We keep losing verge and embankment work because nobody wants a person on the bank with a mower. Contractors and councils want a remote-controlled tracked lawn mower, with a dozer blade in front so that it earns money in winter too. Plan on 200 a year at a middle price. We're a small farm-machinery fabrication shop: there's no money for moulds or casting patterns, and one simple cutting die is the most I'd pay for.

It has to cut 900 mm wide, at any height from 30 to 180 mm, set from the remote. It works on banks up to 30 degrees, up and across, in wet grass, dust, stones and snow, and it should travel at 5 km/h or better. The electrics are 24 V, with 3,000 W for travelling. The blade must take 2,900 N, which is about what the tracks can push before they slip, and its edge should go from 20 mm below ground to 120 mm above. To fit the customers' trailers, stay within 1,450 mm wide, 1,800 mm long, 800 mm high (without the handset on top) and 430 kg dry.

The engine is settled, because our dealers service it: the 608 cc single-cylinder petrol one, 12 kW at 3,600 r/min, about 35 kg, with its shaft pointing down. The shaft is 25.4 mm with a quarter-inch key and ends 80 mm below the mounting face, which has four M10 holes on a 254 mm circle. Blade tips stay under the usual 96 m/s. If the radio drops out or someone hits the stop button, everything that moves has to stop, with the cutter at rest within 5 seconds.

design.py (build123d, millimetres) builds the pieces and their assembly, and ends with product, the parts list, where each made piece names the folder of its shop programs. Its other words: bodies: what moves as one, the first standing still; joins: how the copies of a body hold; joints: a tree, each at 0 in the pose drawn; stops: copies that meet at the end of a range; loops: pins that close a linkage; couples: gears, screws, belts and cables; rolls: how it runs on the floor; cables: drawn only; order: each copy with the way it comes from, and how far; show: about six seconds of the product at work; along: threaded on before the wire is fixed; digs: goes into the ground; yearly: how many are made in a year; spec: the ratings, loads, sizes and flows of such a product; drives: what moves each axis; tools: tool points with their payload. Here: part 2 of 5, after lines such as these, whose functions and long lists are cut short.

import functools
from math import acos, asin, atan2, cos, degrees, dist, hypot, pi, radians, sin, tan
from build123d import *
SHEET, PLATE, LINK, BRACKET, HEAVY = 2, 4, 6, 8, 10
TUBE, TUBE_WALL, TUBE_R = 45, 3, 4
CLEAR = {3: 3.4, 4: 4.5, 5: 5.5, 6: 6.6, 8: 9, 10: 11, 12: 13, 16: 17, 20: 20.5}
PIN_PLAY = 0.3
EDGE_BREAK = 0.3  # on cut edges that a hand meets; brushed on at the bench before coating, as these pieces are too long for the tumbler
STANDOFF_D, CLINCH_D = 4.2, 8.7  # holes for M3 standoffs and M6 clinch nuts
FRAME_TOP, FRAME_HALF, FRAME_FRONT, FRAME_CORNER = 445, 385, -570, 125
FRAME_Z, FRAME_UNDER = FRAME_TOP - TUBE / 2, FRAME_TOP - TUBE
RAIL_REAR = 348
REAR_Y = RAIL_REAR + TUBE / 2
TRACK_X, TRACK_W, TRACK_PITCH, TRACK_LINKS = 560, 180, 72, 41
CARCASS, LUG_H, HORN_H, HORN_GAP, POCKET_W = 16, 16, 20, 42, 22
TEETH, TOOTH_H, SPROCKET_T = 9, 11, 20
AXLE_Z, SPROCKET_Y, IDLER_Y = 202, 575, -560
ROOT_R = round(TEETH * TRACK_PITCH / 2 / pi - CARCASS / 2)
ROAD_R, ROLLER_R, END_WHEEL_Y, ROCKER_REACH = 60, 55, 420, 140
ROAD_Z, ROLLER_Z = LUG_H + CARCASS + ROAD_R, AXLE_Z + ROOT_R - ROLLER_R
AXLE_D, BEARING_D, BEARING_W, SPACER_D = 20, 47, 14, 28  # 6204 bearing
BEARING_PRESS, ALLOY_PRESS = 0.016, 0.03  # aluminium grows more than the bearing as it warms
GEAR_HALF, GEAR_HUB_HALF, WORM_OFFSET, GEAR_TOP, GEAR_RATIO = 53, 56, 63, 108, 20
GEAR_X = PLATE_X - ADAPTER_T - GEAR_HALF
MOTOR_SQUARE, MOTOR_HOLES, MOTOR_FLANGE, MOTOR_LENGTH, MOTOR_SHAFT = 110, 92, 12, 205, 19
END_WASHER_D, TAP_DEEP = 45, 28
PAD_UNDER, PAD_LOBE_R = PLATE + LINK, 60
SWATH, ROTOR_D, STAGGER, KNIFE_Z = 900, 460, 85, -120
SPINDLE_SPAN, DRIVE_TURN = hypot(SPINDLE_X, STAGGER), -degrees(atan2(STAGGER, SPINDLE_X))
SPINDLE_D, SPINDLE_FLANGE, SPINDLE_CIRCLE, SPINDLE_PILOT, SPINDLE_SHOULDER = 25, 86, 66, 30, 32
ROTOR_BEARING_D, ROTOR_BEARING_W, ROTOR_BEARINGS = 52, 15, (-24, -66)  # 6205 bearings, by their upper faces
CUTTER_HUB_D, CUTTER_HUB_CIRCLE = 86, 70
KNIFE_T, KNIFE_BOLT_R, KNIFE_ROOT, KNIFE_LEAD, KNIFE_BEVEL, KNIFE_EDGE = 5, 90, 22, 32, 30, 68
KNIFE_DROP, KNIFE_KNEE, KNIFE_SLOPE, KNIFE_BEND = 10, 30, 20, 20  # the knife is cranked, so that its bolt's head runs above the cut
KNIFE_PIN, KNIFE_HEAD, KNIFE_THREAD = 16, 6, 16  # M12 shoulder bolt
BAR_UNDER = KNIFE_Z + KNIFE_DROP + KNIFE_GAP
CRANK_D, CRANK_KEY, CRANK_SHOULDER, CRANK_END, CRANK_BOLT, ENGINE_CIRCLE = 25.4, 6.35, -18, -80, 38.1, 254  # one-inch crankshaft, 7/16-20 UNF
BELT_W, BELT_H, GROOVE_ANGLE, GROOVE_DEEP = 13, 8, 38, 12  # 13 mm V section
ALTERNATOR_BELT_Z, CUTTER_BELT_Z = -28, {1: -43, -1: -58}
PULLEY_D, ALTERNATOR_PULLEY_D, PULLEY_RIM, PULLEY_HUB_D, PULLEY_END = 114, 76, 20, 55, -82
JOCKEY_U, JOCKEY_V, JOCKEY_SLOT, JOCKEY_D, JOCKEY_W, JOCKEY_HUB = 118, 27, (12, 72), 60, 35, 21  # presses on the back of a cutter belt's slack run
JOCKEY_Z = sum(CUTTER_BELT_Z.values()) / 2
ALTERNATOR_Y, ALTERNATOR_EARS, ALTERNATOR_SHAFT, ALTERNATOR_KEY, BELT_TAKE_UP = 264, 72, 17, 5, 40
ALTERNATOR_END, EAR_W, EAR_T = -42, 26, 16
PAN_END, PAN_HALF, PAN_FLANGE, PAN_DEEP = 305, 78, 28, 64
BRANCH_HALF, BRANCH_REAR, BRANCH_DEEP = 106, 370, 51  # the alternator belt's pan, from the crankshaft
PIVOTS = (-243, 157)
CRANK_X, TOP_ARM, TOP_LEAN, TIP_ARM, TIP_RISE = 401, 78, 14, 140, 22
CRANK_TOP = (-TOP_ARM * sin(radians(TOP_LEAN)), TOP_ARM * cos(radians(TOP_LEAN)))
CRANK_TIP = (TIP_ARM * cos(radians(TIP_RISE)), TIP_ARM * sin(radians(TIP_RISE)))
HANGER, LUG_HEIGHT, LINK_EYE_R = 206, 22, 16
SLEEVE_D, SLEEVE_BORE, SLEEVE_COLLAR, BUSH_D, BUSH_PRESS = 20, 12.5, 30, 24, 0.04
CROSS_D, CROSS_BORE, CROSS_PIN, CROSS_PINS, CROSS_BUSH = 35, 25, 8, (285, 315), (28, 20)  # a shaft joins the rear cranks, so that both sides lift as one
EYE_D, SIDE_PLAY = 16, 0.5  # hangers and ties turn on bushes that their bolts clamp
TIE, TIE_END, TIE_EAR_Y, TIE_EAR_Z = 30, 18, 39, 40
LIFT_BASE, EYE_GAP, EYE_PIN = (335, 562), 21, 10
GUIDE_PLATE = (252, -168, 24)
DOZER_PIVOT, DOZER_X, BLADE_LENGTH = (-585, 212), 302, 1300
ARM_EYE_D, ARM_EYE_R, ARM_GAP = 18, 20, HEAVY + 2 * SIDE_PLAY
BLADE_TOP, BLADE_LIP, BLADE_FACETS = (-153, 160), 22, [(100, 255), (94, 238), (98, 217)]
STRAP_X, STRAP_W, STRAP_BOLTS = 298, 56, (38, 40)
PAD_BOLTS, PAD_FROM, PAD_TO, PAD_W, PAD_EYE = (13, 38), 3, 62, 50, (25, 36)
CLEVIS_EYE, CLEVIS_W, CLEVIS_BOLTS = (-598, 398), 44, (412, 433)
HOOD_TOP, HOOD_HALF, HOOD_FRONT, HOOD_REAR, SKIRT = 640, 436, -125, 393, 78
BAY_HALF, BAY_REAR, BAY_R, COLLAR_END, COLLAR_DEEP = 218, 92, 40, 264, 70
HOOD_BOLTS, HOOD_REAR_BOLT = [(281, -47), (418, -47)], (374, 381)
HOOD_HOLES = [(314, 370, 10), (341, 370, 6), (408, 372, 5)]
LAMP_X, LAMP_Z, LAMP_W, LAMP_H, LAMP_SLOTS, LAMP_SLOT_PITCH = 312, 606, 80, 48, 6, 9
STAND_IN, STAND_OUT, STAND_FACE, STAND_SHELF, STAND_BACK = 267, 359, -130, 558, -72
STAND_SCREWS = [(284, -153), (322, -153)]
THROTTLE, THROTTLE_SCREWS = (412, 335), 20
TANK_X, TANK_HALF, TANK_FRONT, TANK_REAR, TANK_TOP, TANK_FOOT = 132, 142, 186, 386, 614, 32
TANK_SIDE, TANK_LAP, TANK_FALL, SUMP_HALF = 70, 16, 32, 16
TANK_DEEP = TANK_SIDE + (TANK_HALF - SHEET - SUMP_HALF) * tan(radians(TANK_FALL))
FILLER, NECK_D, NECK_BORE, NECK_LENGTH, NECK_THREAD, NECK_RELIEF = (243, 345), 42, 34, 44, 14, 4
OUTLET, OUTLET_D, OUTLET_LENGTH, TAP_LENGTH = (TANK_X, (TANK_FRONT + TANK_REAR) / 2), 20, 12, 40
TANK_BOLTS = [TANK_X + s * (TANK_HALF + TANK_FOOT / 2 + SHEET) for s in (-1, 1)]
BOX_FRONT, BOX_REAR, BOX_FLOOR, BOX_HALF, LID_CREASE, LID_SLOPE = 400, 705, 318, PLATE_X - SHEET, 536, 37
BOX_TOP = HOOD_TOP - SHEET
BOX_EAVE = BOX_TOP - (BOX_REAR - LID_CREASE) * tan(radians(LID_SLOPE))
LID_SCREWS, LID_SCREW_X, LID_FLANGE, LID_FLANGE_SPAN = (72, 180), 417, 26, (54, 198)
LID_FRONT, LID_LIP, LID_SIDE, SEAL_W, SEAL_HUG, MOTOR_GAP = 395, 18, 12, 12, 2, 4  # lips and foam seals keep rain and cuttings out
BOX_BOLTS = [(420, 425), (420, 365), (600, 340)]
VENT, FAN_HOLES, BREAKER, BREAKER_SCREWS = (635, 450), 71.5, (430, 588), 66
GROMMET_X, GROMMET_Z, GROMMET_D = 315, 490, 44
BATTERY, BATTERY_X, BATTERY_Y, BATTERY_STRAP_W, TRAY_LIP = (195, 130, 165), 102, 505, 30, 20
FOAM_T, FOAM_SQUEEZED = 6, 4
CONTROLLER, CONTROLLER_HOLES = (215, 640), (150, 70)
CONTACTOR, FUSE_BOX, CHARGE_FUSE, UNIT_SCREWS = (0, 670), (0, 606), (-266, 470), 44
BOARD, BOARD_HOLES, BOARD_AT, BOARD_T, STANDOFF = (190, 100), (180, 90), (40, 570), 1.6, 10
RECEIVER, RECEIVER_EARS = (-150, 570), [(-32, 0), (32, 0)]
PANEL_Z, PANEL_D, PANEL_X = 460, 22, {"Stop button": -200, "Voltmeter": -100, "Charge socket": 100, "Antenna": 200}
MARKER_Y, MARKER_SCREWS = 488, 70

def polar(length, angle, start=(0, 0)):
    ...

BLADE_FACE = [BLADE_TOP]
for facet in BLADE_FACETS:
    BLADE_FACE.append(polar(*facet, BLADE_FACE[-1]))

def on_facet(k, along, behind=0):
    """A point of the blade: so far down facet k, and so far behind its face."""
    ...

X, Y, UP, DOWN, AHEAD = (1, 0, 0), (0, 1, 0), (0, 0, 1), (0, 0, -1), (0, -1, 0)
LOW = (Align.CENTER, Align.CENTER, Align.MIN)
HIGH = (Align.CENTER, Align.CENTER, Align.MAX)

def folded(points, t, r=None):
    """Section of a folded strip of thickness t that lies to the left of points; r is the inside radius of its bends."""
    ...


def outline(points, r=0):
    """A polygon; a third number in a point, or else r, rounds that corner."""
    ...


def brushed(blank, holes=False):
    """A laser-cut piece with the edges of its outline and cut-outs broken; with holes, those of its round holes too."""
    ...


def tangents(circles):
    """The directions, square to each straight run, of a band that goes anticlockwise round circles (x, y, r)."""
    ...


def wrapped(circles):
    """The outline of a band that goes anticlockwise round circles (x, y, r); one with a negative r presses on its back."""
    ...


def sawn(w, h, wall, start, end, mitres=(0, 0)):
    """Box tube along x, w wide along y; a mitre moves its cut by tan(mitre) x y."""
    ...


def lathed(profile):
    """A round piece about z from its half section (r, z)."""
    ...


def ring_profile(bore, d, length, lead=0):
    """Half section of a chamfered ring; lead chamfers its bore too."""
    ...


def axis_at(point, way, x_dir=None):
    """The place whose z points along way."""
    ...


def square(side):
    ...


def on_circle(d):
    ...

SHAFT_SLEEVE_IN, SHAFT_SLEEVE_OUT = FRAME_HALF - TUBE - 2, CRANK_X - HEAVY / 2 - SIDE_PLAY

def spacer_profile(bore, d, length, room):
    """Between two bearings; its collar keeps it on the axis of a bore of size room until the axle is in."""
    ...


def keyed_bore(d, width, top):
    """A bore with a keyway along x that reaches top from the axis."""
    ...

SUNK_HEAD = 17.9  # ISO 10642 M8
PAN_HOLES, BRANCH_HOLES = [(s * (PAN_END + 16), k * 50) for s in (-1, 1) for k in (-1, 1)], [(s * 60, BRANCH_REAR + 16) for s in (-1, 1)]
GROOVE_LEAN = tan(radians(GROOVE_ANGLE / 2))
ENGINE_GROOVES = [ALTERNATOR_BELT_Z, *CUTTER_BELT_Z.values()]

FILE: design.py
def vee_rim(d, grooves):
    """Half section of a pulley's rim from top to bottom, with a V groove at each height."""
    r, root = d / 2, BELT_W / 2 - GROOVE_DEEP * GROOVE_LEAN
    top, bottom = grooves[0] + PULLEY_RIM / 2, grooves[-1] - PULLEY_RIM / 2
    vees = [point for z in grooves for point in ((r, z + BELT_W / 2), (r - GROOVE_DEEP, z + root), (r - GROOVE_DEEP, z - root), (r, z - BELT_W / 2))]
    return [(r - 0.5, top), (r, top - 0.5), *vees, (r, bottom + 0.5), (r - 0.5, bottom)]


SPINDLE_UNDER, SPINDLE_END, SPINDLE_R = -PAD_UNDER - HEAVY, ROTOR_BEARINGS[1] - ROTOR_BEARING_W + 0.5, SPINDLE_D / 2 - 0.01
SPINDLE = [(0, SPINDLE_END), (SPINDLE_R - 1, SPINDLE_END), (SPINDLE_R, SPINDLE_END + 1), (SPINDLE_R, ROTOR_BEARINGS[0]), (SPINDLE_SHOULDER / 2, ROTOR_BEARINGS[0]), (SPINDLE_SHOULDER / 2, SPINDLE_UNDER),
           (SPINDLE_FLANGE / 2 - 0.5, SPINDLE_UNDER), (SPINDLE_FLANGE / 2, SPINDLE_UNDER + 0.5), (SPINDLE_FLANGE / 2, -PAD_UNDER - 0.5), (SPINDLE_FLANGE / 2 - 0.5, -PAD_UNDER), (SPINDLE_PILOT / 2, -PAD_UNDER),
           (SPINDLE_PILOT / 2, -PLATE - 2), (SPINDLE_PILOT / 2 - 1, -PLATE - 1), (0, -PLATE - 1)]


def make_spindle():
    """Stands still under the deck; the cutter hub turns round it."""
    with BuildPart() as spindle:
        add(lathed(SPINDLE))
        with Locations(axis_at((0, 0, SPINDLE_END), DOWN)):
            Hole(10 / 2, TAP_DEEP)
        with Locations(on_circle(SPINDLE_CIRCLE)):
            Hole(8 / 2)
    return spindle.part


HUB_END, HUB_TAP, HUB_BORE, HUB_SEAT = BAR_UNDER + BRACKET, 20, 46, (ROTOR_BEARING_D - BEARING_PRESS) / 2
HUB_RIM = vee_rim(PULLEY_D, ENGINE_GROOVES[1:])
CUTTER_HUB = [(HUB_SEAT + 0.5, ROTOR_BEARINGS[0]), (34, ROTOR_BEARINGS[0]), (35, ROTOR_BEARINGS[0] - 1), (35, HUB_RIM[0][1]), *HUB_RIM, (CUTTER_HUB_D / 2, HUB_RIM[-1][1]), (CUTTER_HUB_D / 2, HUB_END + 0.5), (CUTTER_HUB_D / 2 - 0.5, HUB_END),
              (HUB_SEAT + 0.5, HUB_END), (HUB_SEAT + 0.5, SPINDLE_END - 2), (HUB_SEAT, SPINDLE_END - 1), (HUB_SEAT, ROTOR_BEARINGS[1]), (HUB_BORE / 2, ROTOR_BEARINGS[1]),
              (HUB_BORE / 2, ROTOR_BEARINGS[0] - ROTOR_BEARING_W), (HUB_SEAT, ROTOR_BEARINGS[0] - ROTOR_BEARING_W), (HUB_SEAT, ROTOR_BEARINGS[0] - 0.5)]
SPINDLE_SPACER = spacer_profile(SPINDLE_D + 0.5, SPINDLE_SHOULDER, ROTOR_BEARINGS[0] - ROTOR_BEARING_W - ROTOR_BEARINGS[1], HUB_BORE)


def make_cutter_hub():
    """Pulley and bearing housing in one; with two grooves it serves either side."""
    with BuildPart() as hub:
        add(lathed(CUTTER_HUB))
        with Locations(*[axis_at((x, y, HUB_END), DOWN) for x, y in on_circle(CUTTER_HUB_CIRCLE)]):
            Hole(8 / 2, HUB_TAP)
    return hub.part


def make_spindle_spacer():
    with BuildPart() as spacer:
        add(lathed(SPINDLE_SPACER))
    return spacer.part


def make_cutter_bar():
    with BuildPart() as bar:
        with BuildSketch():
            add(wrapped([(KNIFE_BOLT_R, 0, KNIFE_ROOT + 3), (0, 0, CUTTER_HUB_D / 2 + 9), (-KNIFE_BOLT_R, 0, KNIFE_ROOT + 3), (0, 0, CUTTER_HUB_D / 2 + 9)]))
        extrude(amount=BRACKET)
        with GridLocations(2 * KNIFE_BOLT_R, 0, 2, 1):
            Hole(12 / 2)
        with Locations(*[axis_at((x, y, 0), DOWN) for x, y in on_circle(CUTTER_HUB_CIRCLE)]):
            CounterSinkHole(CLEAR[8] / 2, SUNK_HEAD / 2, counter_sink_angle=90)
    return bar.part


KNIFE_TIP = ROTOR_D / 2 - KNIFE_BOLT_R
KNIFE_HEEL = KNIFE_TIP - KNIFE_EDGE


def make_knife_blank():
    """Its tip is an arc about its bolt, so that it never reaches past the rotor's circle as it swings."""
    side = [(-KNIFE_ROOT - 1, KNIFE_DROP), (KNIFE_KNEE, KNIFE_DROP), (KNIFE_KNEE + KNIFE_DROP / tan(radians(KNIFE_SLOPE)), 0), (KNIFE_TIP + 1, 0)]
    with BuildPart() as blank:
        extrude(Plane.XZ * folded(side, KNIFE_T, KNIFE_BEND), amount=KNIFE_LEAD, both=True)
        with BuildSketch():
            add(outline([(0, KNIFE_ROOT), (0, -KNIFE_ROOT), (KNIFE_HEEL - 6, -KNIFE_ROOT), (KNIFE_HEEL, -KNIFE_LEAD), (KNIFE_TIP + 1, -KNIFE_LEAD), (KNIFE_TIP + 1, KNIFE_ROOT)]))
            Circle(KNIFE_ROOT)
            Circle(KNIFE_TIP, mode=Mode.INTERSECT)
            Circle((KNIFE_PIN + PIN_PLAY) / 2, mode=Mode.SUBTRACT)
        extrude(amount=KNIFE_DROP + KNIFE_T, mode=Mode.INTERSECT)
    return blank.part


def make_knife():
    """Swings freely on its bolt's shoulder. The origin is under the bolt, at the height of the cut; the leading edge is bevelled from above."""
    run = KNIFE_T / tan(radians(KNIFE_BEVEL))
    with BuildPart() as knife:
        add(make_knife_blank())
        with BuildSketch(Plane.YZ):
            add(outline([(-KNIFE_LEAD, 0), (run - KNIFE_LEAD, KNIFE_T), (-KNIFE_LEAD, KNIFE_T)]))
        extrude(amount=KNIFE_TIP, mode=Mode.SUBTRACT)
    return knife.part


def pulley_profile(d, grooves, bore, hub, end):
    """Half section of a keyed pulley that is drawn up against its shaft's shoulder."""
    rim = vee_rim(d, grooves)
    return [(bore / 2, CRANK_SHOULDER - 0.5), (bore / 2 + 0.5, CRANK_SHOULDER), *rim, (hub / 2, rim[-1][1]), (hub / 2, end + 0.5), (hub / 2 - 0.5, end), (bore / 2, end)]


CRANK_BORE, CRANK_KEYWAY = CRANK_D + 0.03, CRANK_D / 2 + 3
ALTERNATOR_BORE, ALTERNATOR_KEYWAY = ALTERNATOR_SHAFT + 0.02, ALTERNATOR_SHAFT / 2 + 2.3
ENGINE_PULLEY = pulley_profile(PULLEY_D, ENGINE_GROOVES, CRANK_BORE, PULLEY_HUB_D, PULLEY_END)
ALTERNATOR_PULLEY = pulley_profile(ALTERNATOR_PULLEY_D, [ALTERNATOR_BELT_Z], ALTERNATOR_BORE, 36, ALTERNATOR_END)


def make_engine_pulley():
    with BuildPart() as pulley:
        add(lathed(ENGINE_PULLEY))
        extrude(keyed_bore(CRANK_BORE, CRANK_KEY, CRANK_KEYWAY), amount=PULLEY_END, mode=Mode.SUBTRACT)
    return pulley.part


def make_alternator_pulley():
    with BuildPart() as pulley:
        add(lathed(ALTERNATOR_PULLEY))
        extrude(keyed_bore(ALTERNATOR_BORE, ALTERNATOR_KEY, ALTERNATOR_KEYWAY), amount=ALTERNATOR_END, mode=Mode.SUBTRACT)
    return pulley.part


JOCKEY_POST_LENGTH = -PAD_UNDER - JOCKEY_Z - JOCKEY_HUB / 2
JOCKEY_POST = ring_profile(10, SPACER_D, JOCKEY_POST_LENGTH)


def make_jockey_post():
    """Tapped M10 right through. Its upper bolt clamps it in the deck's slot, so that the belt is tensioned from above."""
    with BuildPart() as post:
        add(lathed(JOCKEY_POST))
    return post.part


def make_nut_plate():
    """Slides under the deck with the alternator, so that the belt is tensioned from above."""
    with BuildPart() as plate:
        with BuildSketch():
            add(wrapped([(ALTERNATOR_EARS, 0, EAR_W / 2), (0, 0, 28), (-ALTERNATOR_EARS, 0, EAR_W / 2), (0, 0, 28)]))
            Circle(16, mode=Mode.SUBTRACT)
        extrude(amount=BRACKET)
        with GridLocations(2 * ALTERNATOR_EARS, 0, 2, 1):
            Hole(8 / 2)
    return plate.part


def make_belt_pan():
    """Keeps cuttings from the cutter belts; x runs along u, and z = 0 is the pad's underside."""
    flange, bend = PAN_END + PAN_FLANGE, 2 * SHEET + 0.5
    with BuildPart() as pan:
        hat = [(-flange, -SHEET), (-PAN_END, -SHEET), (-PAN_END, -PAN_DEEP), (PAN_END, -PAN_DEEP), (PAN_END, -SHEET), (flange, -SHEET)]
        extrude(Plane.XZ * folded(hat, SHEET), amount=PAN_HALF - bend, both=True)
        extrude(Plane.YZ * folded([(-PAN_HALF, -1), (-PAN_HALF, -PAN_DEEP), (PAN_HALF, -PAN_DEEP), (PAN_HALF, -1)], SHEET), amount=PAN_END - bend, both=True)
        Hole(PULLEY_HUB_D / 2 + 3)
        with GridLocations(2 * SPINDLE_SPAN, 0, 2, 1):
            Hole(CUTTER_HUB_D / 2 + 3)
        with Locations(PAN_HOLES):
            Hole(CLEAR[6] / 2)
        with BuildSketch(Plane.XZ.offset(-PAN_HALF)):
            with Locations((PAN_HALF * tan(radians(DRIVE_TURN)), 0)):
                RectangleRounded(PULLEY_D + 36, -2 * (ALTERNATOR_BELT_Z + PAD_UNDER - BELT_W), 6)  # the alternator's belt leaves here
        extrude(amount=SHEET, mode=Mode.SUBTRACT)
    return pan.part


def make_alternator_pan():
    """Welded to the belt pan's side; the origin is on the crankshaft, in the pad's underside."""
    flat, bend = BRANCH_HALF - 2 * SHEET, 2 * SHEET + 0.5

    def side(x):
        return PAN_HALF / cos(radians(DRIVE_TURN)) + x * tan(radians(DRIVE_TURN))

    with BuildPart() as pan:
        trough = [(-BRANCH_HALF, -1), (-BRANCH_HALF, -BRANCH_DEEP), (BRANCH_HALF, -BRANCH_DEEP), (BRANCH_HALF, -1)]
        extrude(Plane.XZ * folded(trough, SHEET), amount=BRANCH_REAR - bend, dir=Y)
        extrude(Plane.YZ * folded([(0, -BRANCH_DEEP), (BRANCH_REAR, -BRANCH_DEEP), (BRANCH_REAR, -SHEET), (BRANCH_REAR + PAN_FLANGE, -SHEET)], SHEET), amount=BRANCH_HALF - bend, both=True)
        with BuildSketch():
            add(outline([(-BRANCH_HALF, 0), (BRANCH_HALF, 0), (BRANCH_HALF, side(flat)), (flat, side(flat)), (-flat, side(-flat)), (-flat, side(-BRANCH_HALF)), (-BRANCH_HALF, side(-BRANCH_HALF))]))
        extrude(amount=-BRANCH_DEEP, mode=Mode.SUBTRACT)
        with Locations(BRANCH_HOLES):
            Hole(CLEAR[6] / 2)
    return pan.part


# ---- Deck lift
def crank_plate(bore):
    with BuildPart() as crank:
        with BuildSketch():
            add(wrapped([(0, 0, 21), (*CRANK_TIP, LINK_EYE_R), (*CRANK_TOP, LINK_EYE_R)]))
            Circle(bore / 2, mode=Mode.SUBTRACT)
            with Locations(CRANK_TIP):
                Circle(10 / 2, mode=Mode.SUBTRACT)
            with Locations(CRANK_TOP):
                Circle((10 + PIN_PLAY) / 2, mode=Mode.SUBTRACT)
        extrude(amount=HEAVY / 2, both=True)
    return crank.part


def make_lift_crank():
    return crank_plate(BUSH_D)


def make_shaft_crank():
    """Welded on a stub of the cross shaft"""
    return crank_plate(CROSS_BORE + 0.2)


CROSS_HALF, STUB_IN, STUB_OUT = SHAFT_SLEEVE_IN - SIDE_PLAY, CROSS_PINS[0] - 15, CRANK_X + HEAVY / 2
STUB_TAIL_R, STUB_JOURNAL_R, STUB_STEP = (CROSS_BORE - PIN_PLAY) / 2, CROSS_BORE / 2 - 0.04, SHAFT_SLEEVE_OUT - CROSS_BUSH[1] - 3
CRANK_STUB = [(0, STUB_IN), (STUB_TAIL_R - 1, STUB_IN), (STUB_TAIL_R, STUB_IN + 1), (STUB_TAIL_R, STUB_STEP - 1), (STUB_JOURNAL_R, STUB_STEP), (STUB_JOURNAL_R, STUB_OUT - 1), (STUB_JOURNAL_R - 1, STUB_OUT), (0, STUB_OUT)]


def make_crank_stub():
    """Runs in the rail's bush and is pinned into the cross shaft; z = 0 is the middle of the machine"""
    with BuildPart() as stub:
        add(lathed(CRANK_STUB))
        with Locations(*[axis_at((0, 0, z), X) for z in CROSS_PINS]):
            Hole(CROSS_PIN / 2)
    return stub.part


def make_cross_shaft():
    """A tube behind the engine"""
    with BuildPart() as tube:
        with BuildSketch():
            Circle(CROSS_D / 2)
            Circle(CROSS_BORE / 2, mode=Mode.SUBTRACT)
        extrude(amount=CROSS_HALF, both=True)
        with Locations(*[axis_at((0, 0, s * z), X) for z in CROSS_PINS for s in (-1, 1)]):
            Hole(CROSS_PIN / 2)
    return tube.part


def make_hanger():
    with BuildPart() as hanger:
        with BuildSketch():
            SlotCenterToCenter(HANGER, 2 * LINK_EYE_R)
            with GridLocations(HANGER, 0, 2, 1):
                Circle(EYE_D / 2, mode=Mode.SUBTRACT)
        extrude(amount=BRACKET / 2, both=True)
    return hanger.part


HANGER_GAP, TIE_GAP, BUSH_BORE = BRACKET + SIDE_PLAY, TIE + 2 * SIDE_PLAY, {10: 10.5, 12: 12.5}
HANGER_BUSH = ring_profile(BUSH_BORE[10], EYE_D - PIN_PLAY, HANGER_GAP)
TIE_BUSH = ring_profile(BUSH_BORE[10], EYE_D - PIN_PLAY, TIE_GAP)


def make_hanger_bush():
    with BuildPart() as bush:
        add(lathed(HANGER_BUSH))
    return bush.part


def make_tie_bush():
    with BuildPart() as bush:
        add(lathed(TIE_BUSH))
    return bush.part


TIE_SPAN = PIVOTS[1] - PIVOTS[0]


def make_tie():
    with BuildPart() as tie:
        add(sawn(TIE, TIE, TUBE_WALL, -TIE_END, TIE_SPAN + TIE_END))
        chamfer([edge for end in tie.faces().filter_by(Axis.X) for edge in end.edges()], EDGE_BREAK)
        with Locations(*[axis_at((x, 0, 0), (0, 1, 0)) for x in (0, TIE_SPAN)]):
            Hole(EYE_D / 2)
    return tie.part


def make_tie_ear():
    """Welded on top of the tie; its origin is on the actuator's pin."""
    foot = TIE / 2 - TIE_EAR_Z
    with BuildPart() as ear:
        with BuildSketch():
            add(outline([(-30, foot), (30, foot), (10, 14, 12), (-10, 14, 12)]))
            Circle((EYE_PIN + PIN_PLAY) / 2, mode=Mode.SUBTRACT)
        extrude(amount=PLATE / 2, both=True)
    return ear.part


# ---- Dozer; origins are on its pivot
STRAP_HOLES = [(0, STRAP_BOLTS[0]), (2, STRAP_BOLTS[1])]


def facet_place(k, along, x, behind=0):
    """On the blade's face, with z pointing out of it."""
    return axis_at((x, *on_facet(k, along, behind)), (0, *polar(1, BLADE_FACETS[k][1] - 90)), (1, 0, 0))


def make_dozer_blade():
    with BuildPart() as blade:
        lip = polar(BLADE_LIP, BLADE_FACETS[0][1] + 90, BLADE_TOP)
        extrude(Plane.YZ * folded([lip, *BLADE_FACE], PLATE), amount=BLADE_LENGTH / 2, both=True)
        with Locations(*[facet_place(k, along, s * STRAP_X) for k, along in STRAP_HOLES for s in (-1, 1)], *[facet_place(1, along, 0) for along in PAD_BOLTS]):
            Hole(CLEAR[10] / 2, PLATE + 1)
    return blade.part


def make_blade_strap():
    """Follows the back of the blade"""
    knees = [polar(PLATE / cos(radians((a[1] - b[1]) / 2)), (a[1] + b[1]) / 2 + 90, corner) for a, b, corner in zip(BLADE_FACETS, BLADE_FACETS[1:], BLADE_FACE[1:])]
    with BuildPart() as strap:
        extrude(Plane.YZ * folded([on_facet(0, STRAP_BOLTS[0] - 20, PLATE), *knees, on_facet(2, STRAP_BOLTS[1] + 20, PLATE)], LINK, 8), amount=STRAP_W / 2, both=True)
        with Locations(*[facet_place(k, along, 0, PLATE) for k, along in STRAP_HOLES]):
            Hole(CLEAR[10] / 2, LINK + 1)
    return strap.part


def make_push_arm():
    back = PLATE + LINK
    knees = [polar(back / cos(radians((a[1] - b[1]) / 2)), (a[1] + b[1]) / 2 + 90, corner) for a, b, corner in zip(BLADE_FACETS, BLADE_FACETS[1:], BLADE_FACE[1:])]
    with BuildPart() as arm:
        with BuildSketch():
            add(outline([on_facet(0, 70, back), *knees, on_facet(2, 12, back), (*on_facet(2, 12, back + 14), 5), *[(ARM_EYE_R, k * ARM_EYE_R, ARM_EYE_R - 1) for k in (-1, 1)], (-110, 24, 60), (*on_facet(0, 70, back + 14), 5)]))
            Circle(ARM_EYE_D / 2, mode=Mode.SUBTRACT)
        extrude(amount=HEAVY / 2, both=True)
    return arm.part


ARM_BUSH = ring_profile(BUSH_BORE[12], ARM_EYE_D - PIN_PLAY, ARM_GAP)


def make_arm_bush():
    """Clamped between two lugs; the push arm turns on it"""
    with BuildPart() as bush:
        add(lathed(ARM_BUSH))
    return bush.part


def make_blade_pad():
    """Behind the middle of the blade; y runs up the facet from its upper crease"""
    with BuildPart() as pad:
        with BuildSketch():
            with Locations((0, -(PAD_FROM + PAD_TO) / 2)):
                RectangleRounded(PAD_W, PAD_TO - PAD_FROM, 4)
            with Locations(*[(0, -along) for along in PAD_BOLTS]):
                Circle(10 / 2, mode=Mode.SUBTRACT)
        extrude(amount=HEAVY)
    return pad.part


def make_pad_ear():
    foot = PLATE + HEAVY - PAD_EYE[1]
    with BuildPart() as ear:
        with BuildSketch():
            add(outline([(PAD_FROM + 5 - PAD_EYE[0], foot), (PAD_TO - 5 - PAD_EYE[0], foot), (11, 14, 12), (-13, 14, 12)]))
            Circle((EYE_PIN + PIN_PLAY) / 2, mode=Mode.SUBTRACT)
        extrude(amount=LINK / 2, both=True)
    return ear.part


CLEVIS_UNDER = CLEVIS_EYE[1] - 16


def make_clevis_back():
    with BuildPart() as back:
        with BuildSketch():
            with Locations((0, (CLEVIS_UNDER + FRAME_TOP) / 2 - FRAME_Z)):
                RectangleRounded(CLEVIS_W, FRAME_TOP - CLEVIS_UNDER, 4)
            with Locations(*[(0, z - FRAME_Z) for z in CLEVIS_BOLTS]):
                Circle(CLEAR[8] / 2, mode=Mode.SUBTRACT)
        extrude(amount=LINK)
    return back.part


def make_clevis_ear():
    back = FRAME_FRONT - LINK - CLEVIS_EYE[0]
    top = FRAME_TOP - 3 - CLEVIS_EYE[1]
    with BuildPart() as ear:
        with BuildSketch():
            add(outline([(back, -13), (back, top), (back - 12, top, 5), (-13, 8, 14), (-13, -13, 12)]))
            Circle((EYE_PIN + PIN_PLAY) / 2, mode=Mode.SUBTRACT)
        extrude(amount=PLATE / 2, both=True)
    return ear.part


# ---- Hood; z = 0 is its top face
BAY = [(COLLAR_END, HOOD_FRONT), (BAY_HALF, HOOD_FRONT), (BAY_HALF, BAY_REAR), (-BAY_HALF, BAY_REAR), (-BAY_HALF, HOOD_FRONT), (-COLLAR_END, HOOD_FRONT)]


def make_hood_blank():
    bend, skirt_in = 2 * SHEET + 0.5, COLLAR_END + SHEET
    with BuildPart() as hood:
        extrude(Plane.XZ.offset(-HOOD_REAR) * folded([(HOOD_HALF, -SKIRT), (HOOD_HALF, 0), (-HOOD_HALF, 0), (-HOOD_HALF, -SKIRT)], SHEET), amount=HOOD_REAR - HOOD_FRONT - bend, dir=(0, -1, 0))
        for s in (-1, 1):
            extrude(Plane.YZ.offset(s * skirt_in) * folded([(0, 0), (HOOD_FRONT, 0), (HOOD_FRONT, -SKIRT)], SHEET), amount=HOOD_HALF - bend - skirt_in, dir=(s, 0, 0))
        with BuildSketch():
            with Locations((0, HOOD_FRONT)):
                Rectangle(2 * COLLAR_END, bend, align=(Align.CENTER, Align.MIN))
        extrude(amount=-SHEET)
        with BuildSketch():
            add(outline([(COLLAR_END, HOOD_FRONT - 5), BAY[0], (*BAY[1], BAY_R + SHEET), (*BAY[2], BAY_R), (*BAY[3], BAY_R), (*BAY[4], BAY_R + SHEET), BAY[5], (-COLLAR_END, HOOD_FRONT - 5)]))
            with Locations(*[(s * (COLLAR_END + SHEET / 2), HOOD_FRONT + bend) for s in (-1, 1)]):
                SlotOverall(6, SHEET, rotation=90)  # bend reliefs
            with Locations(*[(s * x, y) for s in (-1, 1) for x, y in (*HOOD_BOLTS, HOOD_REAR_BOLT)]):
                Circle(8 / 2)
            for x, y, d in HOOD_HOLES:
                with Locations((-x, y), (x, y)):
                    Circle(d / 2)
            with Locations((FILLER[0] + 6, FILLER[1])):
                SlotOverall(74, 62)
            with Locations(*[(THROTTLE[0], THROTTLE[1] + s * THROTTLE_SCREWS / 2) for s in (-1, 1)]):
                Circle(CLEAR[5] / 2)
        extrude(amount=-SHEET, mode=Mode.SUBTRACT)
        with BuildSketch(Plane.XZ.offset(-HOOD_FRONT)):
            with Locations(*[(s * LAMP_X, LAMP_Z - HOOD_TOP - 3) for s in (-1, 1)]):
                with GridLocations(0, LAMP_SLOT_PITCH, 1, LAMP_SLOTS):
                    SlotOverall(LAMP_W - 2, 5.5)
        extrude(amount=-SHEET, mode=Mode.SUBTRACT)
        lowest = hood.edges().group_by(Axis.Z)[0].filter_by(Axis.Y)
        fillet([edge for edge in lowest if edge.length < bend and abs(edge.center().X) > LAMP_X], 14)
    return hood.part


def make_hood():
    return brushed(make_hood_blank(), holes=True)


def make_hood_collar_blank():
    """Rolled round the engine bay and welded under the hood's edge."""
    with BuildPart() as collar:
        extrude(Plane.XY.offset(-SHEET) * folded(BAY[::-1], SHEET, BAY_R), amount=COLLAR_DEEP - SHEET, dir=(0, 0, -1))
    return collar.part


def make_hood_collar():
    return brushed(make_hood_collar_blank())


STAND_END = HOOD_BOLTS[0][1] + 13


def make_left_stand():
    """A stair of four folds: foot, lamp shelf, and the flange that the hood is screwed to."""
    stair = [(GUIDE_PLATE[1], FRAME_TOP + PLATE), (STAND_FACE, FRAME_TOP + PLATE), (STAND_FACE, STAND_SHELF), (STAND_BACK, STAND_SHELF), (STAND_BACK, BOX_TOP), (STAND_END, BOX_TOP)]
    with BuildPart() as stand:
        extrude(Plane.YZ.offset(STAND_IN) * folded([(y, z - FRAME_TOP) for y, z in stair[::-1]], PLATE), amount=STAND_OUT - STAND_IN, dir=(1, 0, 0))
        with BuildSketch(Plane.XY.offset(BOX_TOP - FRAME_TOP)):
            root, tip = STAND_BACK + 3 * PLATE, HOOD_BOLTS[1][0] + 12
            add(outline([(STAND_OUT, root), (tip, root, 6), (tip, STAND_END, 6), (STAND_OUT, STAND_END)]))
        extrude(amount=-PLATE)
        with Locations(*[(x, y, BOX_TOP - FRAME_TOP) for x, y in HOOD_BOLTS]):
            Hole(CLINCH_D / 2, PLATE)
        with Locations(*[(x, y, PLATE) for x, y in STAND_SCREWS]):
            Hole(CLEAR[8] / 2, PLATE)
        with Locations(*[axis_at((LAMP_X + s * 25, STAND_BACK, LAMP_Z - FRAME_TOP), (0, -1, 0)) for s in (-1, 1)]):
            Hole(CLEAR[5] / 2, PLATE)
        with Locations(axis_at((LAMP_X, STAND_BACK, LAMP_Z - FRAME_TOP), AHEAD)):
            Hole(10 / 2, PLATE)  # lamp cable
    return stand.part


def make_right_stand():
    with BuildPart() as stand:
        add(mirror(make_left_stand(), Plane.YZ, mode=Mode.PRIVATE))
    return stand.part


# ---- Tank; x = 0 is its middle and z = 0 its top face
TANK_FLOOR = [(SHEET - TANK_HALF, -TANK_SIDE), (-SUMP_HALF, -TANK_DEEP), (SUMP_HALF, -TANK_DEEP), (TANK_HALF - SHEET, -TANK_SIDE)]


def make_tank_saddle():
    """Top and sides of the tank, which run down to two feet on the rear tube."""
    foot, toe = FRAME_TOP - TANK_TOP + SHEET, TANK_HALF + TANK_FOOT
    with BuildPart() as saddle:
        hat = [(toe, foot), (TANK_HALF, foot), (TANK_HALF, 0), (-TANK_HALF, 0), (-TANK_HALF, foot), (-toe, foot)]
        extrude(Plane.XZ.offset(-TANK_REAR) * folded(hat, SHEET), amount=TANK_REAR - TANK_FRONT, dir=(0, -1, 0))
        with BuildSketch(Plane.YZ):
            add(outline([(TANK_FRONT, -TANK_SIDE), (RAIL_REAR - 70, -TANK_SIDE), (RAIL_REAR, foot + 10), (RAIL_REAR, foot - SHEET), (TANK_FRONT, foot - SHEET)]))
        extrude(amount=toe, both=True, mode=Mode.SUBTRACT)
        with Locations((FILLER[0] - TANK_X, FILLER[1])):
            Hole(NECK_BORE / 2, SHEET)
        with Locations(*[(x - TANK_X, REAR_Y, foot) for x in TANK_BOLTS]):
            Hole(CLEAR[8] / 2, SHEET)
    return saddle.part


def make_tank_trough():
    """The V floor; its lips lap the saddle's sides."""
    section = [(SHEET - TANK_HALF, TANK_LAP - TANK_SIDE), *TANK_FLOOR, (TANK_HALF - SHEET, TANK_LAP - TANK_SIDE)]
    with BuildPart() as trough:
        extrude(Plane.XZ.offset(-TANK_REAR) * folded(section, SHEET), amount=TANK_REAR - TANK_FRONT, dir=(0, -1, 0))
        with Locations((0, OUTLET[1], -TANK_DEEP + SHEET)):
            Hole(8 / 2, SHEET)
    return trough.part


def make_tank_wall():
    with BuildPart() as wall:
        with BuildSketch():
            add(outline([(-TANK_HALF, 0), (-TANK_HALF, -TANK_SIDE), *TANK_FLOOR[1:3], (TANK_HALF, -TANK_SIDE), (TANK_HALF, 0)], 2 * SHEET))
        extrude(amount=SHEET)
    return wall.part


FILLER_NECK = [(NECK_BORE / 2, 0), (NECK_D / 2, 0), (NECK_D / 2, NECK_LENGTH - NECK_THREAD - NECK_RELIEF), (NECK_D / 2 - 1.5, NECK_LENGTH - NECK_THREAD - NECK_RELIEF), (NECK_D / 2 - 1.5, NECK_LENGTH - NECK_THREAD), (NECK_D / 2, NECK_LENGTH - NECK_THREAD),
               (NECK_D / 2, NECK_LENGTH - 1.5), (NECK_D / 2 - 1.5, NECK_LENGTH), (NECK_BORE / 2, NECK_LENGTH)]
TANK_OUTLET = ring_profile(10, OUTLET_D, OUTLET_LENGTH)

def make_filler_neck():
    """M42 x 2 for the cap."""
    with BuildPart() as neck:
        add(lathed(FILLER_NECK))
    return neck.part


def make_tank_outlet():
    """M10 x 1 for the fuel tap."""
    with BuildPart() as outlet:
        add(lathed(TANK_OUTLET))
    return outlet.part


# ---- Rear box
FLOOR_TOP = BOX_FLOOR + SHEET
TRAY_HALF, TRAY_TOP = [size / 2 + 0.5 + SHEET for size in BATTERY[:2]], FLOOR_TOP + SHEET
BATTERY_END = BATTERY_X + TRAY_HALF[0] + 1 + SHEET
STRAP_SCREWS = [(s * (BATTERY_END + 17), BATTERY_Y) for s in (-1, 1)]
CONTROLLER_SCREWS = [(a * CONTROLLER_HOLES[0] / 2, b * CONTROLLER_HOLES[1] / 2) for a in (-1, 1) for b in (-1, 1)]
BOARD_SCREWS = [(a * BOARD_HOLES[0] / 2, b * BOARD_HOLES[1] / 2) for a in (-1, 0, 1) for b in (-1, 1)]
UNIT_HOLES = [(-UNIT_SCREWS / 2, 0), (UNIT_SCREWS / 2, 0)]
SEAL_SEAT = BOX_TOP - FOAM_SQUEEZED


def make_box_tub():
    """Front wall with a flange for the lid's seal, floor and rear wall; the motors stand in the floor's two holes."""
    with BuildPart() as tub:
        section = [(BOX_FRONT + 2 * SHEET + SEAL_W, SEAL_SEAT), (BOX_FRONT, SEAL_SEAT), (BOX_FRONT, BOX_FLOOR), (BOX_REAR, BOX_FLOOR), (BOX_REAR, BOX_EAVE - 3)]
        extrude(Plane.YZ * folded(section, SHEET), amount=BOX_HALF - SHEET, both=True)
        with BuildSketch(Plane.XY.offset(BOX_FLOOR)):
            with Locations(*[(s * GEAR_X, SPROCKET_Y - WORM_OFFSET) for s in (-1, 1)]):
                RectangleRounded(MOTOR_SQUARE + 2 * MOTOR_GAP, MOTOR_SQUARE + 2 * MOTOR_GAP, 10)
            with Locations(STRAP_SCREWS):
                Circle(CLEAR[6] / 2)
            with Locations(*[(s * CONTROLLER[0], CONTROLLER[1]) for s in (-1, 1)]):
                with Locations(CONTROLLER_SCREWS):
                    Circle(CLEAR[5] / 2)
            with Locations(CONTACTOR, FUSE_BOX, Pos(*CHARGE_FUSE) * Rot(0, 0, 90)):
                with Locations(UNIT_HOLES):
                    Circle(CLEAR[5] / 2)
        extrude(amount=SHEET, mode=Mode.SUBTRACT)
        with BuildSketch(Plane.XZ.offset(-BOX_FRONT)):
            with Locations((-GROMMET_X, GROMMET_Z), (GROMMET_X, GROMMET_Z)):
                Circle(GROMMET_D / 2)
            with Locations(BOARD_AT):
                with Locations(BOARD_SCREWS):
                    Circle(STANDOFF_D / 2)
            with Locations(RECEIVER):
                with Locations(RECEIVER_EARS):
                    Circle(STANDOFF_D / 2)
        extrude(amount=-SHEET, mode=Mode.SUBTRACT)
        with BuildSketch(Plane.XZ.offset(-BOX_REAR)):
            with Locations(*[(x, PANEL_Z) for x in PANEL_X.values()]):
                Circle((PANEL_D + PIN_PLAY) / 2)
        extrude(amount=SHEET, mode=Mode.SUBTRACT)
    return tub.part


def slope_place(x, along, above=0):
    """On the sloping edge of the box, with z square to the lid."""
    return axis_at((x, *polar(above, 90 - LID_SLOPE, polar(along, -LID_SLOPE, (LID_CREASE, BOX_TOP)))), (0, *polar(1, 90 - LID_SLOPE)), (1, 0, 0))


def box_side():
    """The left side: a flange on its sloping edge takes the lid's screws, and a ring of slots lets air through."""
    bend, middle, run = 2 * SHEET, sum(LID_FLANGE_SPAN) / 2, LID_FLANGE_SPAN[1] - LID_FLANGE_SPAN[0]
    with BuildPart() as side:
        with BuildSketch(Plane.YZ.offset(BOX_HALF)):
            add(outline([(BOX_FRONT, BOX_FLOOR), (BOX_REAR, BOX_FLOOR), (BOX_REAR, BOX_EAVE), (LID_CREASE, BOX_TOP, 4), (BOX_FRONT, BOX_TOP)]))
            with Locations(polar(middle, -LID_SLOPE, (LID_CREASE, BOX_TOP))):
                Rectangle(run + 2 * SHEET, 2 * (bend + SHEET), rotation=-LID_SLOPE, mode=Mode.SUBTRACT)
            with Locations(BOX_BOLTS):
                Circle(CLINCH_D / 2, mode=Mode.SUBTRACT)
            with Locations(VENT):
                with PolarLocations(27, 14):
                    SlotOverall(22, 4.5, mode=Mode.SUBTRACT)
        extrude(amount=-SHEET)
        along = Plane(slope_place(0, middle))
        edge = Plane(origin=along.origin, x_dir=(1, 0, 0), z_dir=-along.y_dir)
        extrude(edge * folded([(BOX_HALF, -12), (BOX_HALF, 0), (BOX_HALF - LID_FLANGE, 0)], SHEET), amount=run / 2, both=True)
        with Locations(*[slope_place(LID_SCREW_X, along) for along in LID_SCREWS]):
            Hole(CLINCH_D / 2, SHEET)
    return side.part


FAN_SCREWS = [(VENT[0] + y, VENT[1] + z) for y, z in square(FAN_HOLES)]
BREAKER_HOLES = [(BREAKER[0], BREAKER[1] + s * BREAKER_SCREWS / 2) for s in (-1, 1)]
BREAKER_NOSE = (36, 32)


def make_left_side_blank():
    with BuildPart() as side:
        add(box_side())
        with BuildSketch(Plane.YZ.offset(BOX_HALF)):
            with Locations(FAN_SCREWS):
                Circle(CLEAR[4] / 2)
        extrude(amount=-SHEET, mode=Mode.SUBTRACT)
    return side.part


def make_left_side():
    return brushed(make_left_side_blank())


def make_right_side_blank():
    with BuildPart() as side:
        add(mirror(box_side(), Plane.YZ, mode=Mode.PRIVATE))
        with BuildSketch(Plane.YZ.offset(-BOX_HALF)):
            with Locations(BREAKER):
                Rectangle(BREAKER_NOSE[0] + 1, BREAKER_NOSE[1] + 1)
            with Locations(BREAKER_HOLES):
                Circle(CLEAR[4] / 2)
        extrude(amount=SHEET, mode=Mode.SUBTRACT)
    return side.part


def make_right_side():
    return brushed(make_right_side_blank())


def make_lid_blank():
    """Its lips hang over all four walls."""
    bend, eave = 2 * SHEET + 0.5, BOX_EAVE - 1 * tan(radians(LID_SLOPE))
    with BuildPart() as lid:
        section = [(LID_FRONT + SHEET, HOOD_TOP - LID_LIP), (LID_FRONT + SHEET, BOX_TOP), (LID_CREASE, BOX_TOP), (BOX_REAR + 1, eave), (BOX_REAR + 1, eave - 20)]
        extrude(Plane.YZ * folded(section, SHEET), amount=HOOD_HALF - bend, both=True)
        lips = folded([(HOOD_HALF, -LID_SIDE), (HOOD_HALF, 0), (-HOOD_HALF, 0), (-HOOD_HALF, -LID_SIDE)], SHEET)
        for start, run in ((Pos(0, LID_FRONT + bend, HOOD_TOP), LID_CREASE - LID_FRONT - 2 * bend), (slope_place(0, bend, SHEET), dist(*section[2:4]) - 2 * bend)):
            extrude(start * Rot(90, 0, 0) * lips, amount=run, dir=Plane(start).y_dir)
        with Locations(*[slope_place(s * LID_SCREW_X, along, SHEET) for along in LID_SCREWS for s in (-1, 1)]):
            Hole(8 / 2, SHEET)
        with Locations((0, MARKER_Y, HOOD_TOP)):
            Hole(8 / 2, SHEET)
            with GridLocations(MARKER_SCREWS, 0, 2, 1):
                Hole(CLEAR[4] / 2, SHEET)
    return lid.part


def make_lid():
    return brushed(make_lid_blank())


def make_box_shim():
    """Takes up the gap between box and drive plate at a bolt"""
    with BuildPart() as shim:
        with BuildSketch():
            RectangleRounded(28, 28, 3)
            with Locations((0, -10)):
                SlotCenterToCenter(20, 8, rotation=90, mode=Mode.SUBTRACT)
        extrude(amount=SHEET / 2, both=True)
    return shim.part


def make_battery_tray():
    with BuildPart() as tray:
        for plane, half, wide in ((Plane.XZ, *TRAY_HALF), (Plane.YZ, *TRAY_HALF[::-1])):
            extrude(plane * folded([(-half, TRAY_LIP), (-half, 0), (half, 0), (half, TRAY_LIP)], SHEET), amount=wide - 2 * SHEET - 0.5, both=True)
    return tray.part


def make_battery_strap():
    toe, top = BATTERY_END + 30, BATTERY[2] + 2 * SHEET + FOAM_SQUEEZED
    with BuildPart() as strap:
        extrude(Plane.XZ * folded([(toe, SHEET), (BATTERY_END, SHEET), (BATTERY_END, top), (-BATTERY_END, top), (-BATTERY_END, SHEET), (-toe, SHEET)], SHEET), amount=BATTERY_STRAP_W / 2, both=True)
        with Locations(*[(x, 0, SHEET) for x, _ in STRAP_SCREWS]):
            Hole(CLEAR[6] / 2, SHEET)
    return strap.part


def make_relay_board():
    with BuildPart() as board:
        with BuildSketch():
            Rectangle(*BOARD)
            with Locations(BOARD_SCREWS):
                Circle(3.2 / 2, mode=Mode.SUBTRACT)
        extrude(amount=BOARD_T)
    return board.part


# ---- Bought: track
TRACK_PATH = [(SPROCKET_Y, AXLE_Z, ROOT_R), (IDLER_Y, AXLE_Z, ROOT_R), (-END_WHEEL_Y, ROAD_Z, ROAD_R), (END_WHEEL_Y, ROAD_Z, ROAD_R)]
LUG = [(11, -30), (38, -30), (38, -19), (56, -19), (89.5, 2), (89.5, 33), (50, 8), (38, 8), (38, 20), (11, 20)]
RIB_X, RIB_W, RIB_H, SLIT = 14, 19, 5, (26, 1.5)


def track_ring(offset):
    return wrapped([(y, z, r + offset) for y, z, r in TRACK_PATH])


def track_places(phase):
    """One place for each link on the pitch line, counted from the top of the sprocket: x across, z outward."""
    circles = [(y, z, r + CARCASS / 2) for y, z, r in TRACK_PATH]
    normals, legs = tangents(circles), []
    for k, (y, z, r) in enumerate(circles):
        ny, nz, nr = circles[(k + 1) % len(circles)]
        start, end = polar(r, normals[k], (y, z)), polar(nr, normals[k], (ny, nz))
        sweep = (normals[(k + 1) % len(circles)] - normals[k]) % 360
        legs += [(dist(start, end), start, normals[k], 0), (nr * radians(sweep), (ny, nz), normals[k], nr)]
    places = []
    for link in range(TRACK_LINKS):
        run = (link + phase) * sum(leg[0] for leg in legs) / TRACK_LINKS
        for length, point, normal, r in legs:
            if run < length:
                break
            run -= length
        normal += degrees(run / r) if r else 0
        places.append(axis_at((0, *(polar(r, normal, point) if r else polar(run, normal + 90, point))), (0, *polar(1, normal)), (1, 0, 0)))
    return places


def track_lug():
    """One tread lug; it slopes down toward the track's edge."""
    with BuildPart() as lug:
        with BuildSketch():
            add(outline(LUG))
        extrude(amount=CARCASS / 2 + LUG_H, taper=14)
        split(bisect_by=Plane((TRACK_W / 2 - 1, 0, CARCASS / 2), z_dir=(1, 0, 0.8)), keep=Keep.BOTTOM)
    return lug.part


def make_track():
    """Moulded rubber on steel cords; the sprocket's teeth enter pockets between its cores, and horns keep it on the wheels."""
    with BuildPart() as horn:
        with BuildSketch(Plane.YZ.offset(HORN_GAP / 2)):
            add(outline([(-13, -2), (13, -2), (5, -CARCASS / 2 - HORN_H), (-5, -CARCASS / 2 - HORN_H)]))
        extrude(amount=8)
    with BuildPart() as cross:
        with PolarLocations(0, 2, 60, 120):
            Box(*SLIT, 4)
    lug = track_lug()
    with BuildPart() as track:
        with BuildSketch(Plane.YZ):
            add(track_ring(CARCASS))
            add(track_ring(0), mode=Mode.SUBTRACT)
        extrude(amount=TRACK_W / 2, both=True)
        with BuildSketch(Plane.YZ.offset(RIB_X), Plane.YZ.offset(-RIB_X - RIB_W)):
            add(track_ring(CARCASS + RIB_H))
            add(track_ring(CARCASS - 1), mode=Mode.SUBTRACT)
        extrude(amount=RIB_W)  # ribs that link the lugs
        add([place * Rot(0, 0, turn) * lug for phase, turn in ((0.25, 0), (0.75, 180)) for place in track_places(phase)])
        add([place * Rot(0, 0, turn) * horn.part for turn in (0, 180) for place in track_places(0.5)])
        with Locations(*[place * Pos(0, 0, TOOTH_H + 1.5 - CARCASS / 2) for place in track_places(0)]):
            Box(POCKET_W, 34, CARCASS + 2, align=HIGH, mode=Mode.SUBTRACT)
        add([place * Pos(0, 0, CARCASS / 2 + 0.5) * cross.part for place in track_places(0)], mode=Mode.SUBTRACT)  # a cross is scored over each pocket
        split(bisect_by=Plane.XY)
    return track.part


# ---- Bought: engine; its origin is on the crankshaft, in the mounting face
SHROUD_UNDER, SHROUD_REAR, GUARD_UNDER, GUARD_TOP, GUARD_R, HEAD_FRONT = 175, 108, 300, 331, 100, -285
SOLENOID, OIL_FOOT, DIPSTICK, PUMP = (-132, 92), (125, 82, 80), (163, 84, 268), (180, 76, 200)
SHROUD = [(-20, -112, 116, 291, 28), (-70, -110, 119, 290, 30), (-125, -105, 120, 285, 32), (-180, -101, 120, 276, 34), (-225, -97, 118, 264, 34), (-258, -93, 114, 247, 30), (-277, -86, 107, 226, 22), (-284, -76, 97, 206, 13)]  # y, x0, x1, top, radius
CLEANER = [(-22, 160, 205, 178, 212, 15), (-32, 143, 222, 166, 228, 26), (-65, 132, 232, 160, 238, 32), (-140, 130, 230, 160, 242, 32), (-205, 130, 217, 160, 238, 32), (-245, 134, 202, 161, 226, 28), (-262, 146, 188, 168, 206, 17)]  # y, x0, x1, z0, z1, radius


def along_y(y, x0, x1, z0, z1, r):
    """A rounded section across y, facing the front."""
    with BuildSketch(Plane.XZ.offset(-y)) as section:
        with Locations(((x0 + x1) / 2, (z0 + z1) / 2)):
            RectangleRounded(x1 - x0, z1 - z0, r)
    return section.sketch


@functools.cache
def make_engine_block():
    with BuildPart() as block:
        Cylinder(108, 50, align=LOW)
        with Locations(on_circle(ENGINE_CIRCLE)):
            Cylinder(22, 34, align=LOW)
        with BuildSketch(Plane.XY.offset(50)):
            RectangleRounded(200, 216, 75)
        extrude(amount=SHROUD_UNDER - 50)
        extrude(along_y(-95, -20, 84, 66, 168, 30), amount=140)  # barrel
        for fin in range(10):
            extrude(along_y(-116 - 12 * fin, -42, 104, 50, 172, 16), amount=4)
        extrude(along_y(-232, -34, 100, 78, SHROUD_UNDER, 14), amount=-232 - HEAD_FRONT)  # head
        with Locations(axis_at((-30, -255, 130), (-1, 0, 0))):
            Cylinder(15, 40, align=LOW)  # exhaust port
        with BuildSketch(Plane.YZ.offset(-70)):
            with Locations((-255, 130)):
                SlotOverall(66, 22, rotation=-20)
                Circle(19)
        extrude(amount=6)  # its flange
        with Locations(*[axis_at((-64, *polar(24, angle, (-255, 130))), X) for angle in (-20, 160)]):
            add(hexagon(8, 7))
        with Locations(axis_at((94, HEAD_FRONT + 15, 87), (0.6, -0.8, 0))):
            Cylinder(7, 30, align=LOW)  # spark plug
        with Locations((-115, -52, 60)):
            Box(70, 50, 14, align=LOW)  # starter bracket
        with Locations((100, 80, 60)):
            Box(80, 40, 20, align=LOW)  # oil filler boss
        with Locations(axis_at((95, 10, 70), (1, 0, 0))):
            Cylinder(34, 80, align=LOW)  # oil filter
        Cylinder(30, 8, align=HIGH)
        Hole(30.2 / 2)
        with Locations(*[axis_at((x, y, 0), (0, 0, -1)) for x, y in on_circle(ENGINE_CIRCLE)]):
            Hole(10 / 2, TAP_DEEP)
    return block.part


def make_crankshaft():
    with BuildPart() as shaft:
        add(lathed([(0, CRANK_END), (CRANK_D / 2 - 1, CRANK_END), (CRANK_D / 2, CRANK_END + 1), (CRANK_D / 2, CRANK_SHOULDER), (18, CRANK_SHOULDER), (18, -8.2), (15, -8.2), (15, SHROUD_UNDER + 0.2), (25, SHROUD_UNDER + 0.2), (25, 195), (90, 195), (90, 250), (0, 250)]))
        with Locations((0, 0, 250)):
            with PolarLocations(66, 14):
                Box(46, 3, 36, rotation=(0, 0, 25), align=LOW)  # fan vanes on the flywheel
        with Locations(axis_at((0, 0, CRANK_END), (0, 0, -1))):
            Hole(11.11 / 2, 32)
        with Locations((CRANK_KEYWAY - 0.2 - CRANK_KEY, 0, CRANK_SHOULDER - 3)):
            Box(CRANK_KEY, CRANK_KEY, 56, align=(Align.MIN, Align.CENTER, Align.MAX), mode=Mode.SUBTRACT)
    return shaft.part


def make_engine_shroud():
    with BuildPart() as crown:
        loft([along_y(y, x0 + 16, x1 - 16, SHROUD_UNDER - 30, top, r * 0.7).face() for y, x0, x1, top, r in SHROUD])
    with BuildPart() as relief:
        with BuildSketch(Plane.XY.offset(228)):
            add(outline([(-52, -126), (66, -126), (62, -228), (-44, -228)], 5))  # recess for the label
            with Locations((9, -254)):
                with GridLocations(17, 0, 7, 1):
                    Rectangle(2, 42)  # grooves down the nose
        extrude(amount=70)
        add(Pos(0, 1, -1.5) * crown.part, mode=Mode.SUBTRACT)
    with BuildPart() as shroud:
        with Locations((0, 0, SHROUD_UNDER)):
            Cylinder(120, 113, align=LOW)
        fillet(shroud.edges().sort_by(Axis.Z)[-1], 14)
        loft([along_y(y + 3, x0, x1, SHROUD_UNDER - 40, top - 13, r * 0.8).face() for y, x0, x1, top, r in SHROUD])
        add(crown.part - relief.part)
        with Locations((0, 0, 280)):
            Cone(113, 107, GUARD_UNDER - 280, align=LOW)
        add(Pos(-125, -58) * lathed([(0, SHROUD_UNDER), (40, SHROUD_UNDER), (32, 250, 28), (0, 250)]))  # hump over the starter pinion
        add(Pos(-80, 72) * lathed([(0, SHROUD_UNDER), (36, SHROUD_UNDER), (36, 262, 16), (0, 262)]))
        split(bisect_by=Plane.XY.offset(SHROUD_UNDER))
        split(bisect_by=Plane.XZ.offset(-SHROUD_REAR))
        Hole(95)
    return shroud.part


def make_fan_guard():
    with BuildPart() as guard:
        add(lathed([(GUARD_R - 4, GUARD_UNDER), (GUARD_R + 3, GUARD_UNDER), (GUARD_R + 3, GUARD_UNDER + 3), (GUARD_R, GUARD_UNDER + 3), (GUARD_R, GUARD_TOP - 3), (GUARD_R - 3, GUARD_TOP), (GUARD_R - 4, GUARD_TOP)]))
        with Locations((0, 0, GUARD_UNDER + 7)):
            with PolarLocations(GUARD_R, 56):
                Box(12, 5, 17, align=LOW, mode=Mode.SUBTRACT)
        with Locations(*[(x, y, GUARD_UNDER) for x, y in on_circle(2 * GUARD_R + 9)]):
            Cylinder(5.5, 3, align=LOW)
            Cylinder(3.5, 6, align=LOW)  # screws
        with BuildSketch(Plane.XY.offset(GUARD_TOP)):
            for ring in range(8):
                Circle(90 - 9.5 * ring)
                Circle(86 - 9.5 * ring, mode=Mode.SUBTRACT)
            Circle(16)
            with PolarLocations(55, 16):
                Rectangle(84, 3)
        extrude(amount=-4)
    return guard.part


def make_rocker_cover():
    with BuildPart() as cover:
        extrude(along_y(HEAD_FRONT, -26, 92, 96, 184, 10), amount=5)
        loft([along_y(HEAD_FRONT - 5, -19, 85, 101, 179, 9).face(), along_y(HEAD_FRONT - 24, -17, 83, 103, 175, 8).face(), along_y(HEAD_FRONT - 32, -13, 79, 107, 165, 5).face()], ruled=True)
        with Locations(*[axis_at((x, HEAD_FRONT - 5, z), (0, -1, 0)) for x in (-21, 87) for z in (101, 179)]):
            Cylinder(4, 5, align=LOW)
    return cover.part


def make_air_cleaner():
    with BuildPart() as shell:
        loft([along_y(*row).face() for row in CLEANER])
    with BuildPart() as grooves:
        with Locations((179, -130, 225)):
            with GridLocations(11, 0, 3, 1):
                Box(2, 110, 30, align=LOW)
        add(Pos(0, 0, -1.5) * shell.part, mode=Mode.SUBTRACT)
    with BuildPart() as cleaner:
        add(shell.part - grooves.part)
        with BuildSketch(Plane.XY.offset(226)):
            add(wrapped([(174, -214, 20), (171, -240, 8)]))
        extrude(amount=25, mode=Mode.SUBTRACT)
        with Locations((174, -214, 226)):
            Cylinder(14, 13, align=LOW)  # knob
            Box(5, 26, 24, align=LOW)
        with Locations((165, -215, 150)):
            Cylinder(20, 16, align=LOW)
    return cleaner.part


def make_carburettor():
    with BuildPart() as carburettor:
        with Locations(axis_at((100, -258, 126), (1, 0, 0))):
            Cylinder(17, 60, align=LOW)
        with Locations((160, -240, 108)):
            Box(50, 80, 42, align=LOW)
            Cylinder(24, 40, align=HIGH)  # float bowl
        with Locations((140, -290, 140)):
            Box(80, 22, 4, align=LOW)  # throttle and choke levers
            with GridLocations(50, 0, 2, 1):
                Cylinder(6, 16, align=LOW)
    return carburettor.part


def make_choke_servo():
    with BuildPart() as servo:
        with Locations((185, -270, 110)):
            Box(4, 20, 48, align=(Align.MIN, Align.CENTER, Align.MIN))
        with Locations((204, -280, 157)):
            Box(50, 32, 24, align=LOW)
    return servo.part


@functools.cache
def make_muffler():
    with BuildPart() as muffler:
        with Locations((-135, -193, 88)):
            Box(76, 170, 108)
        fillet(muffler.edges(), 18)
        with Locations(axis_at((-70, -255, 130), (-1, 0, 0))):
            Cylinder(18, 45, align=LOW)
        with Locations(axis_at((-165, -140, 70), (-1, 0, 0))):
            Cylinder(10, 20, align=LOW)  # tail pipe
    return muffler.part
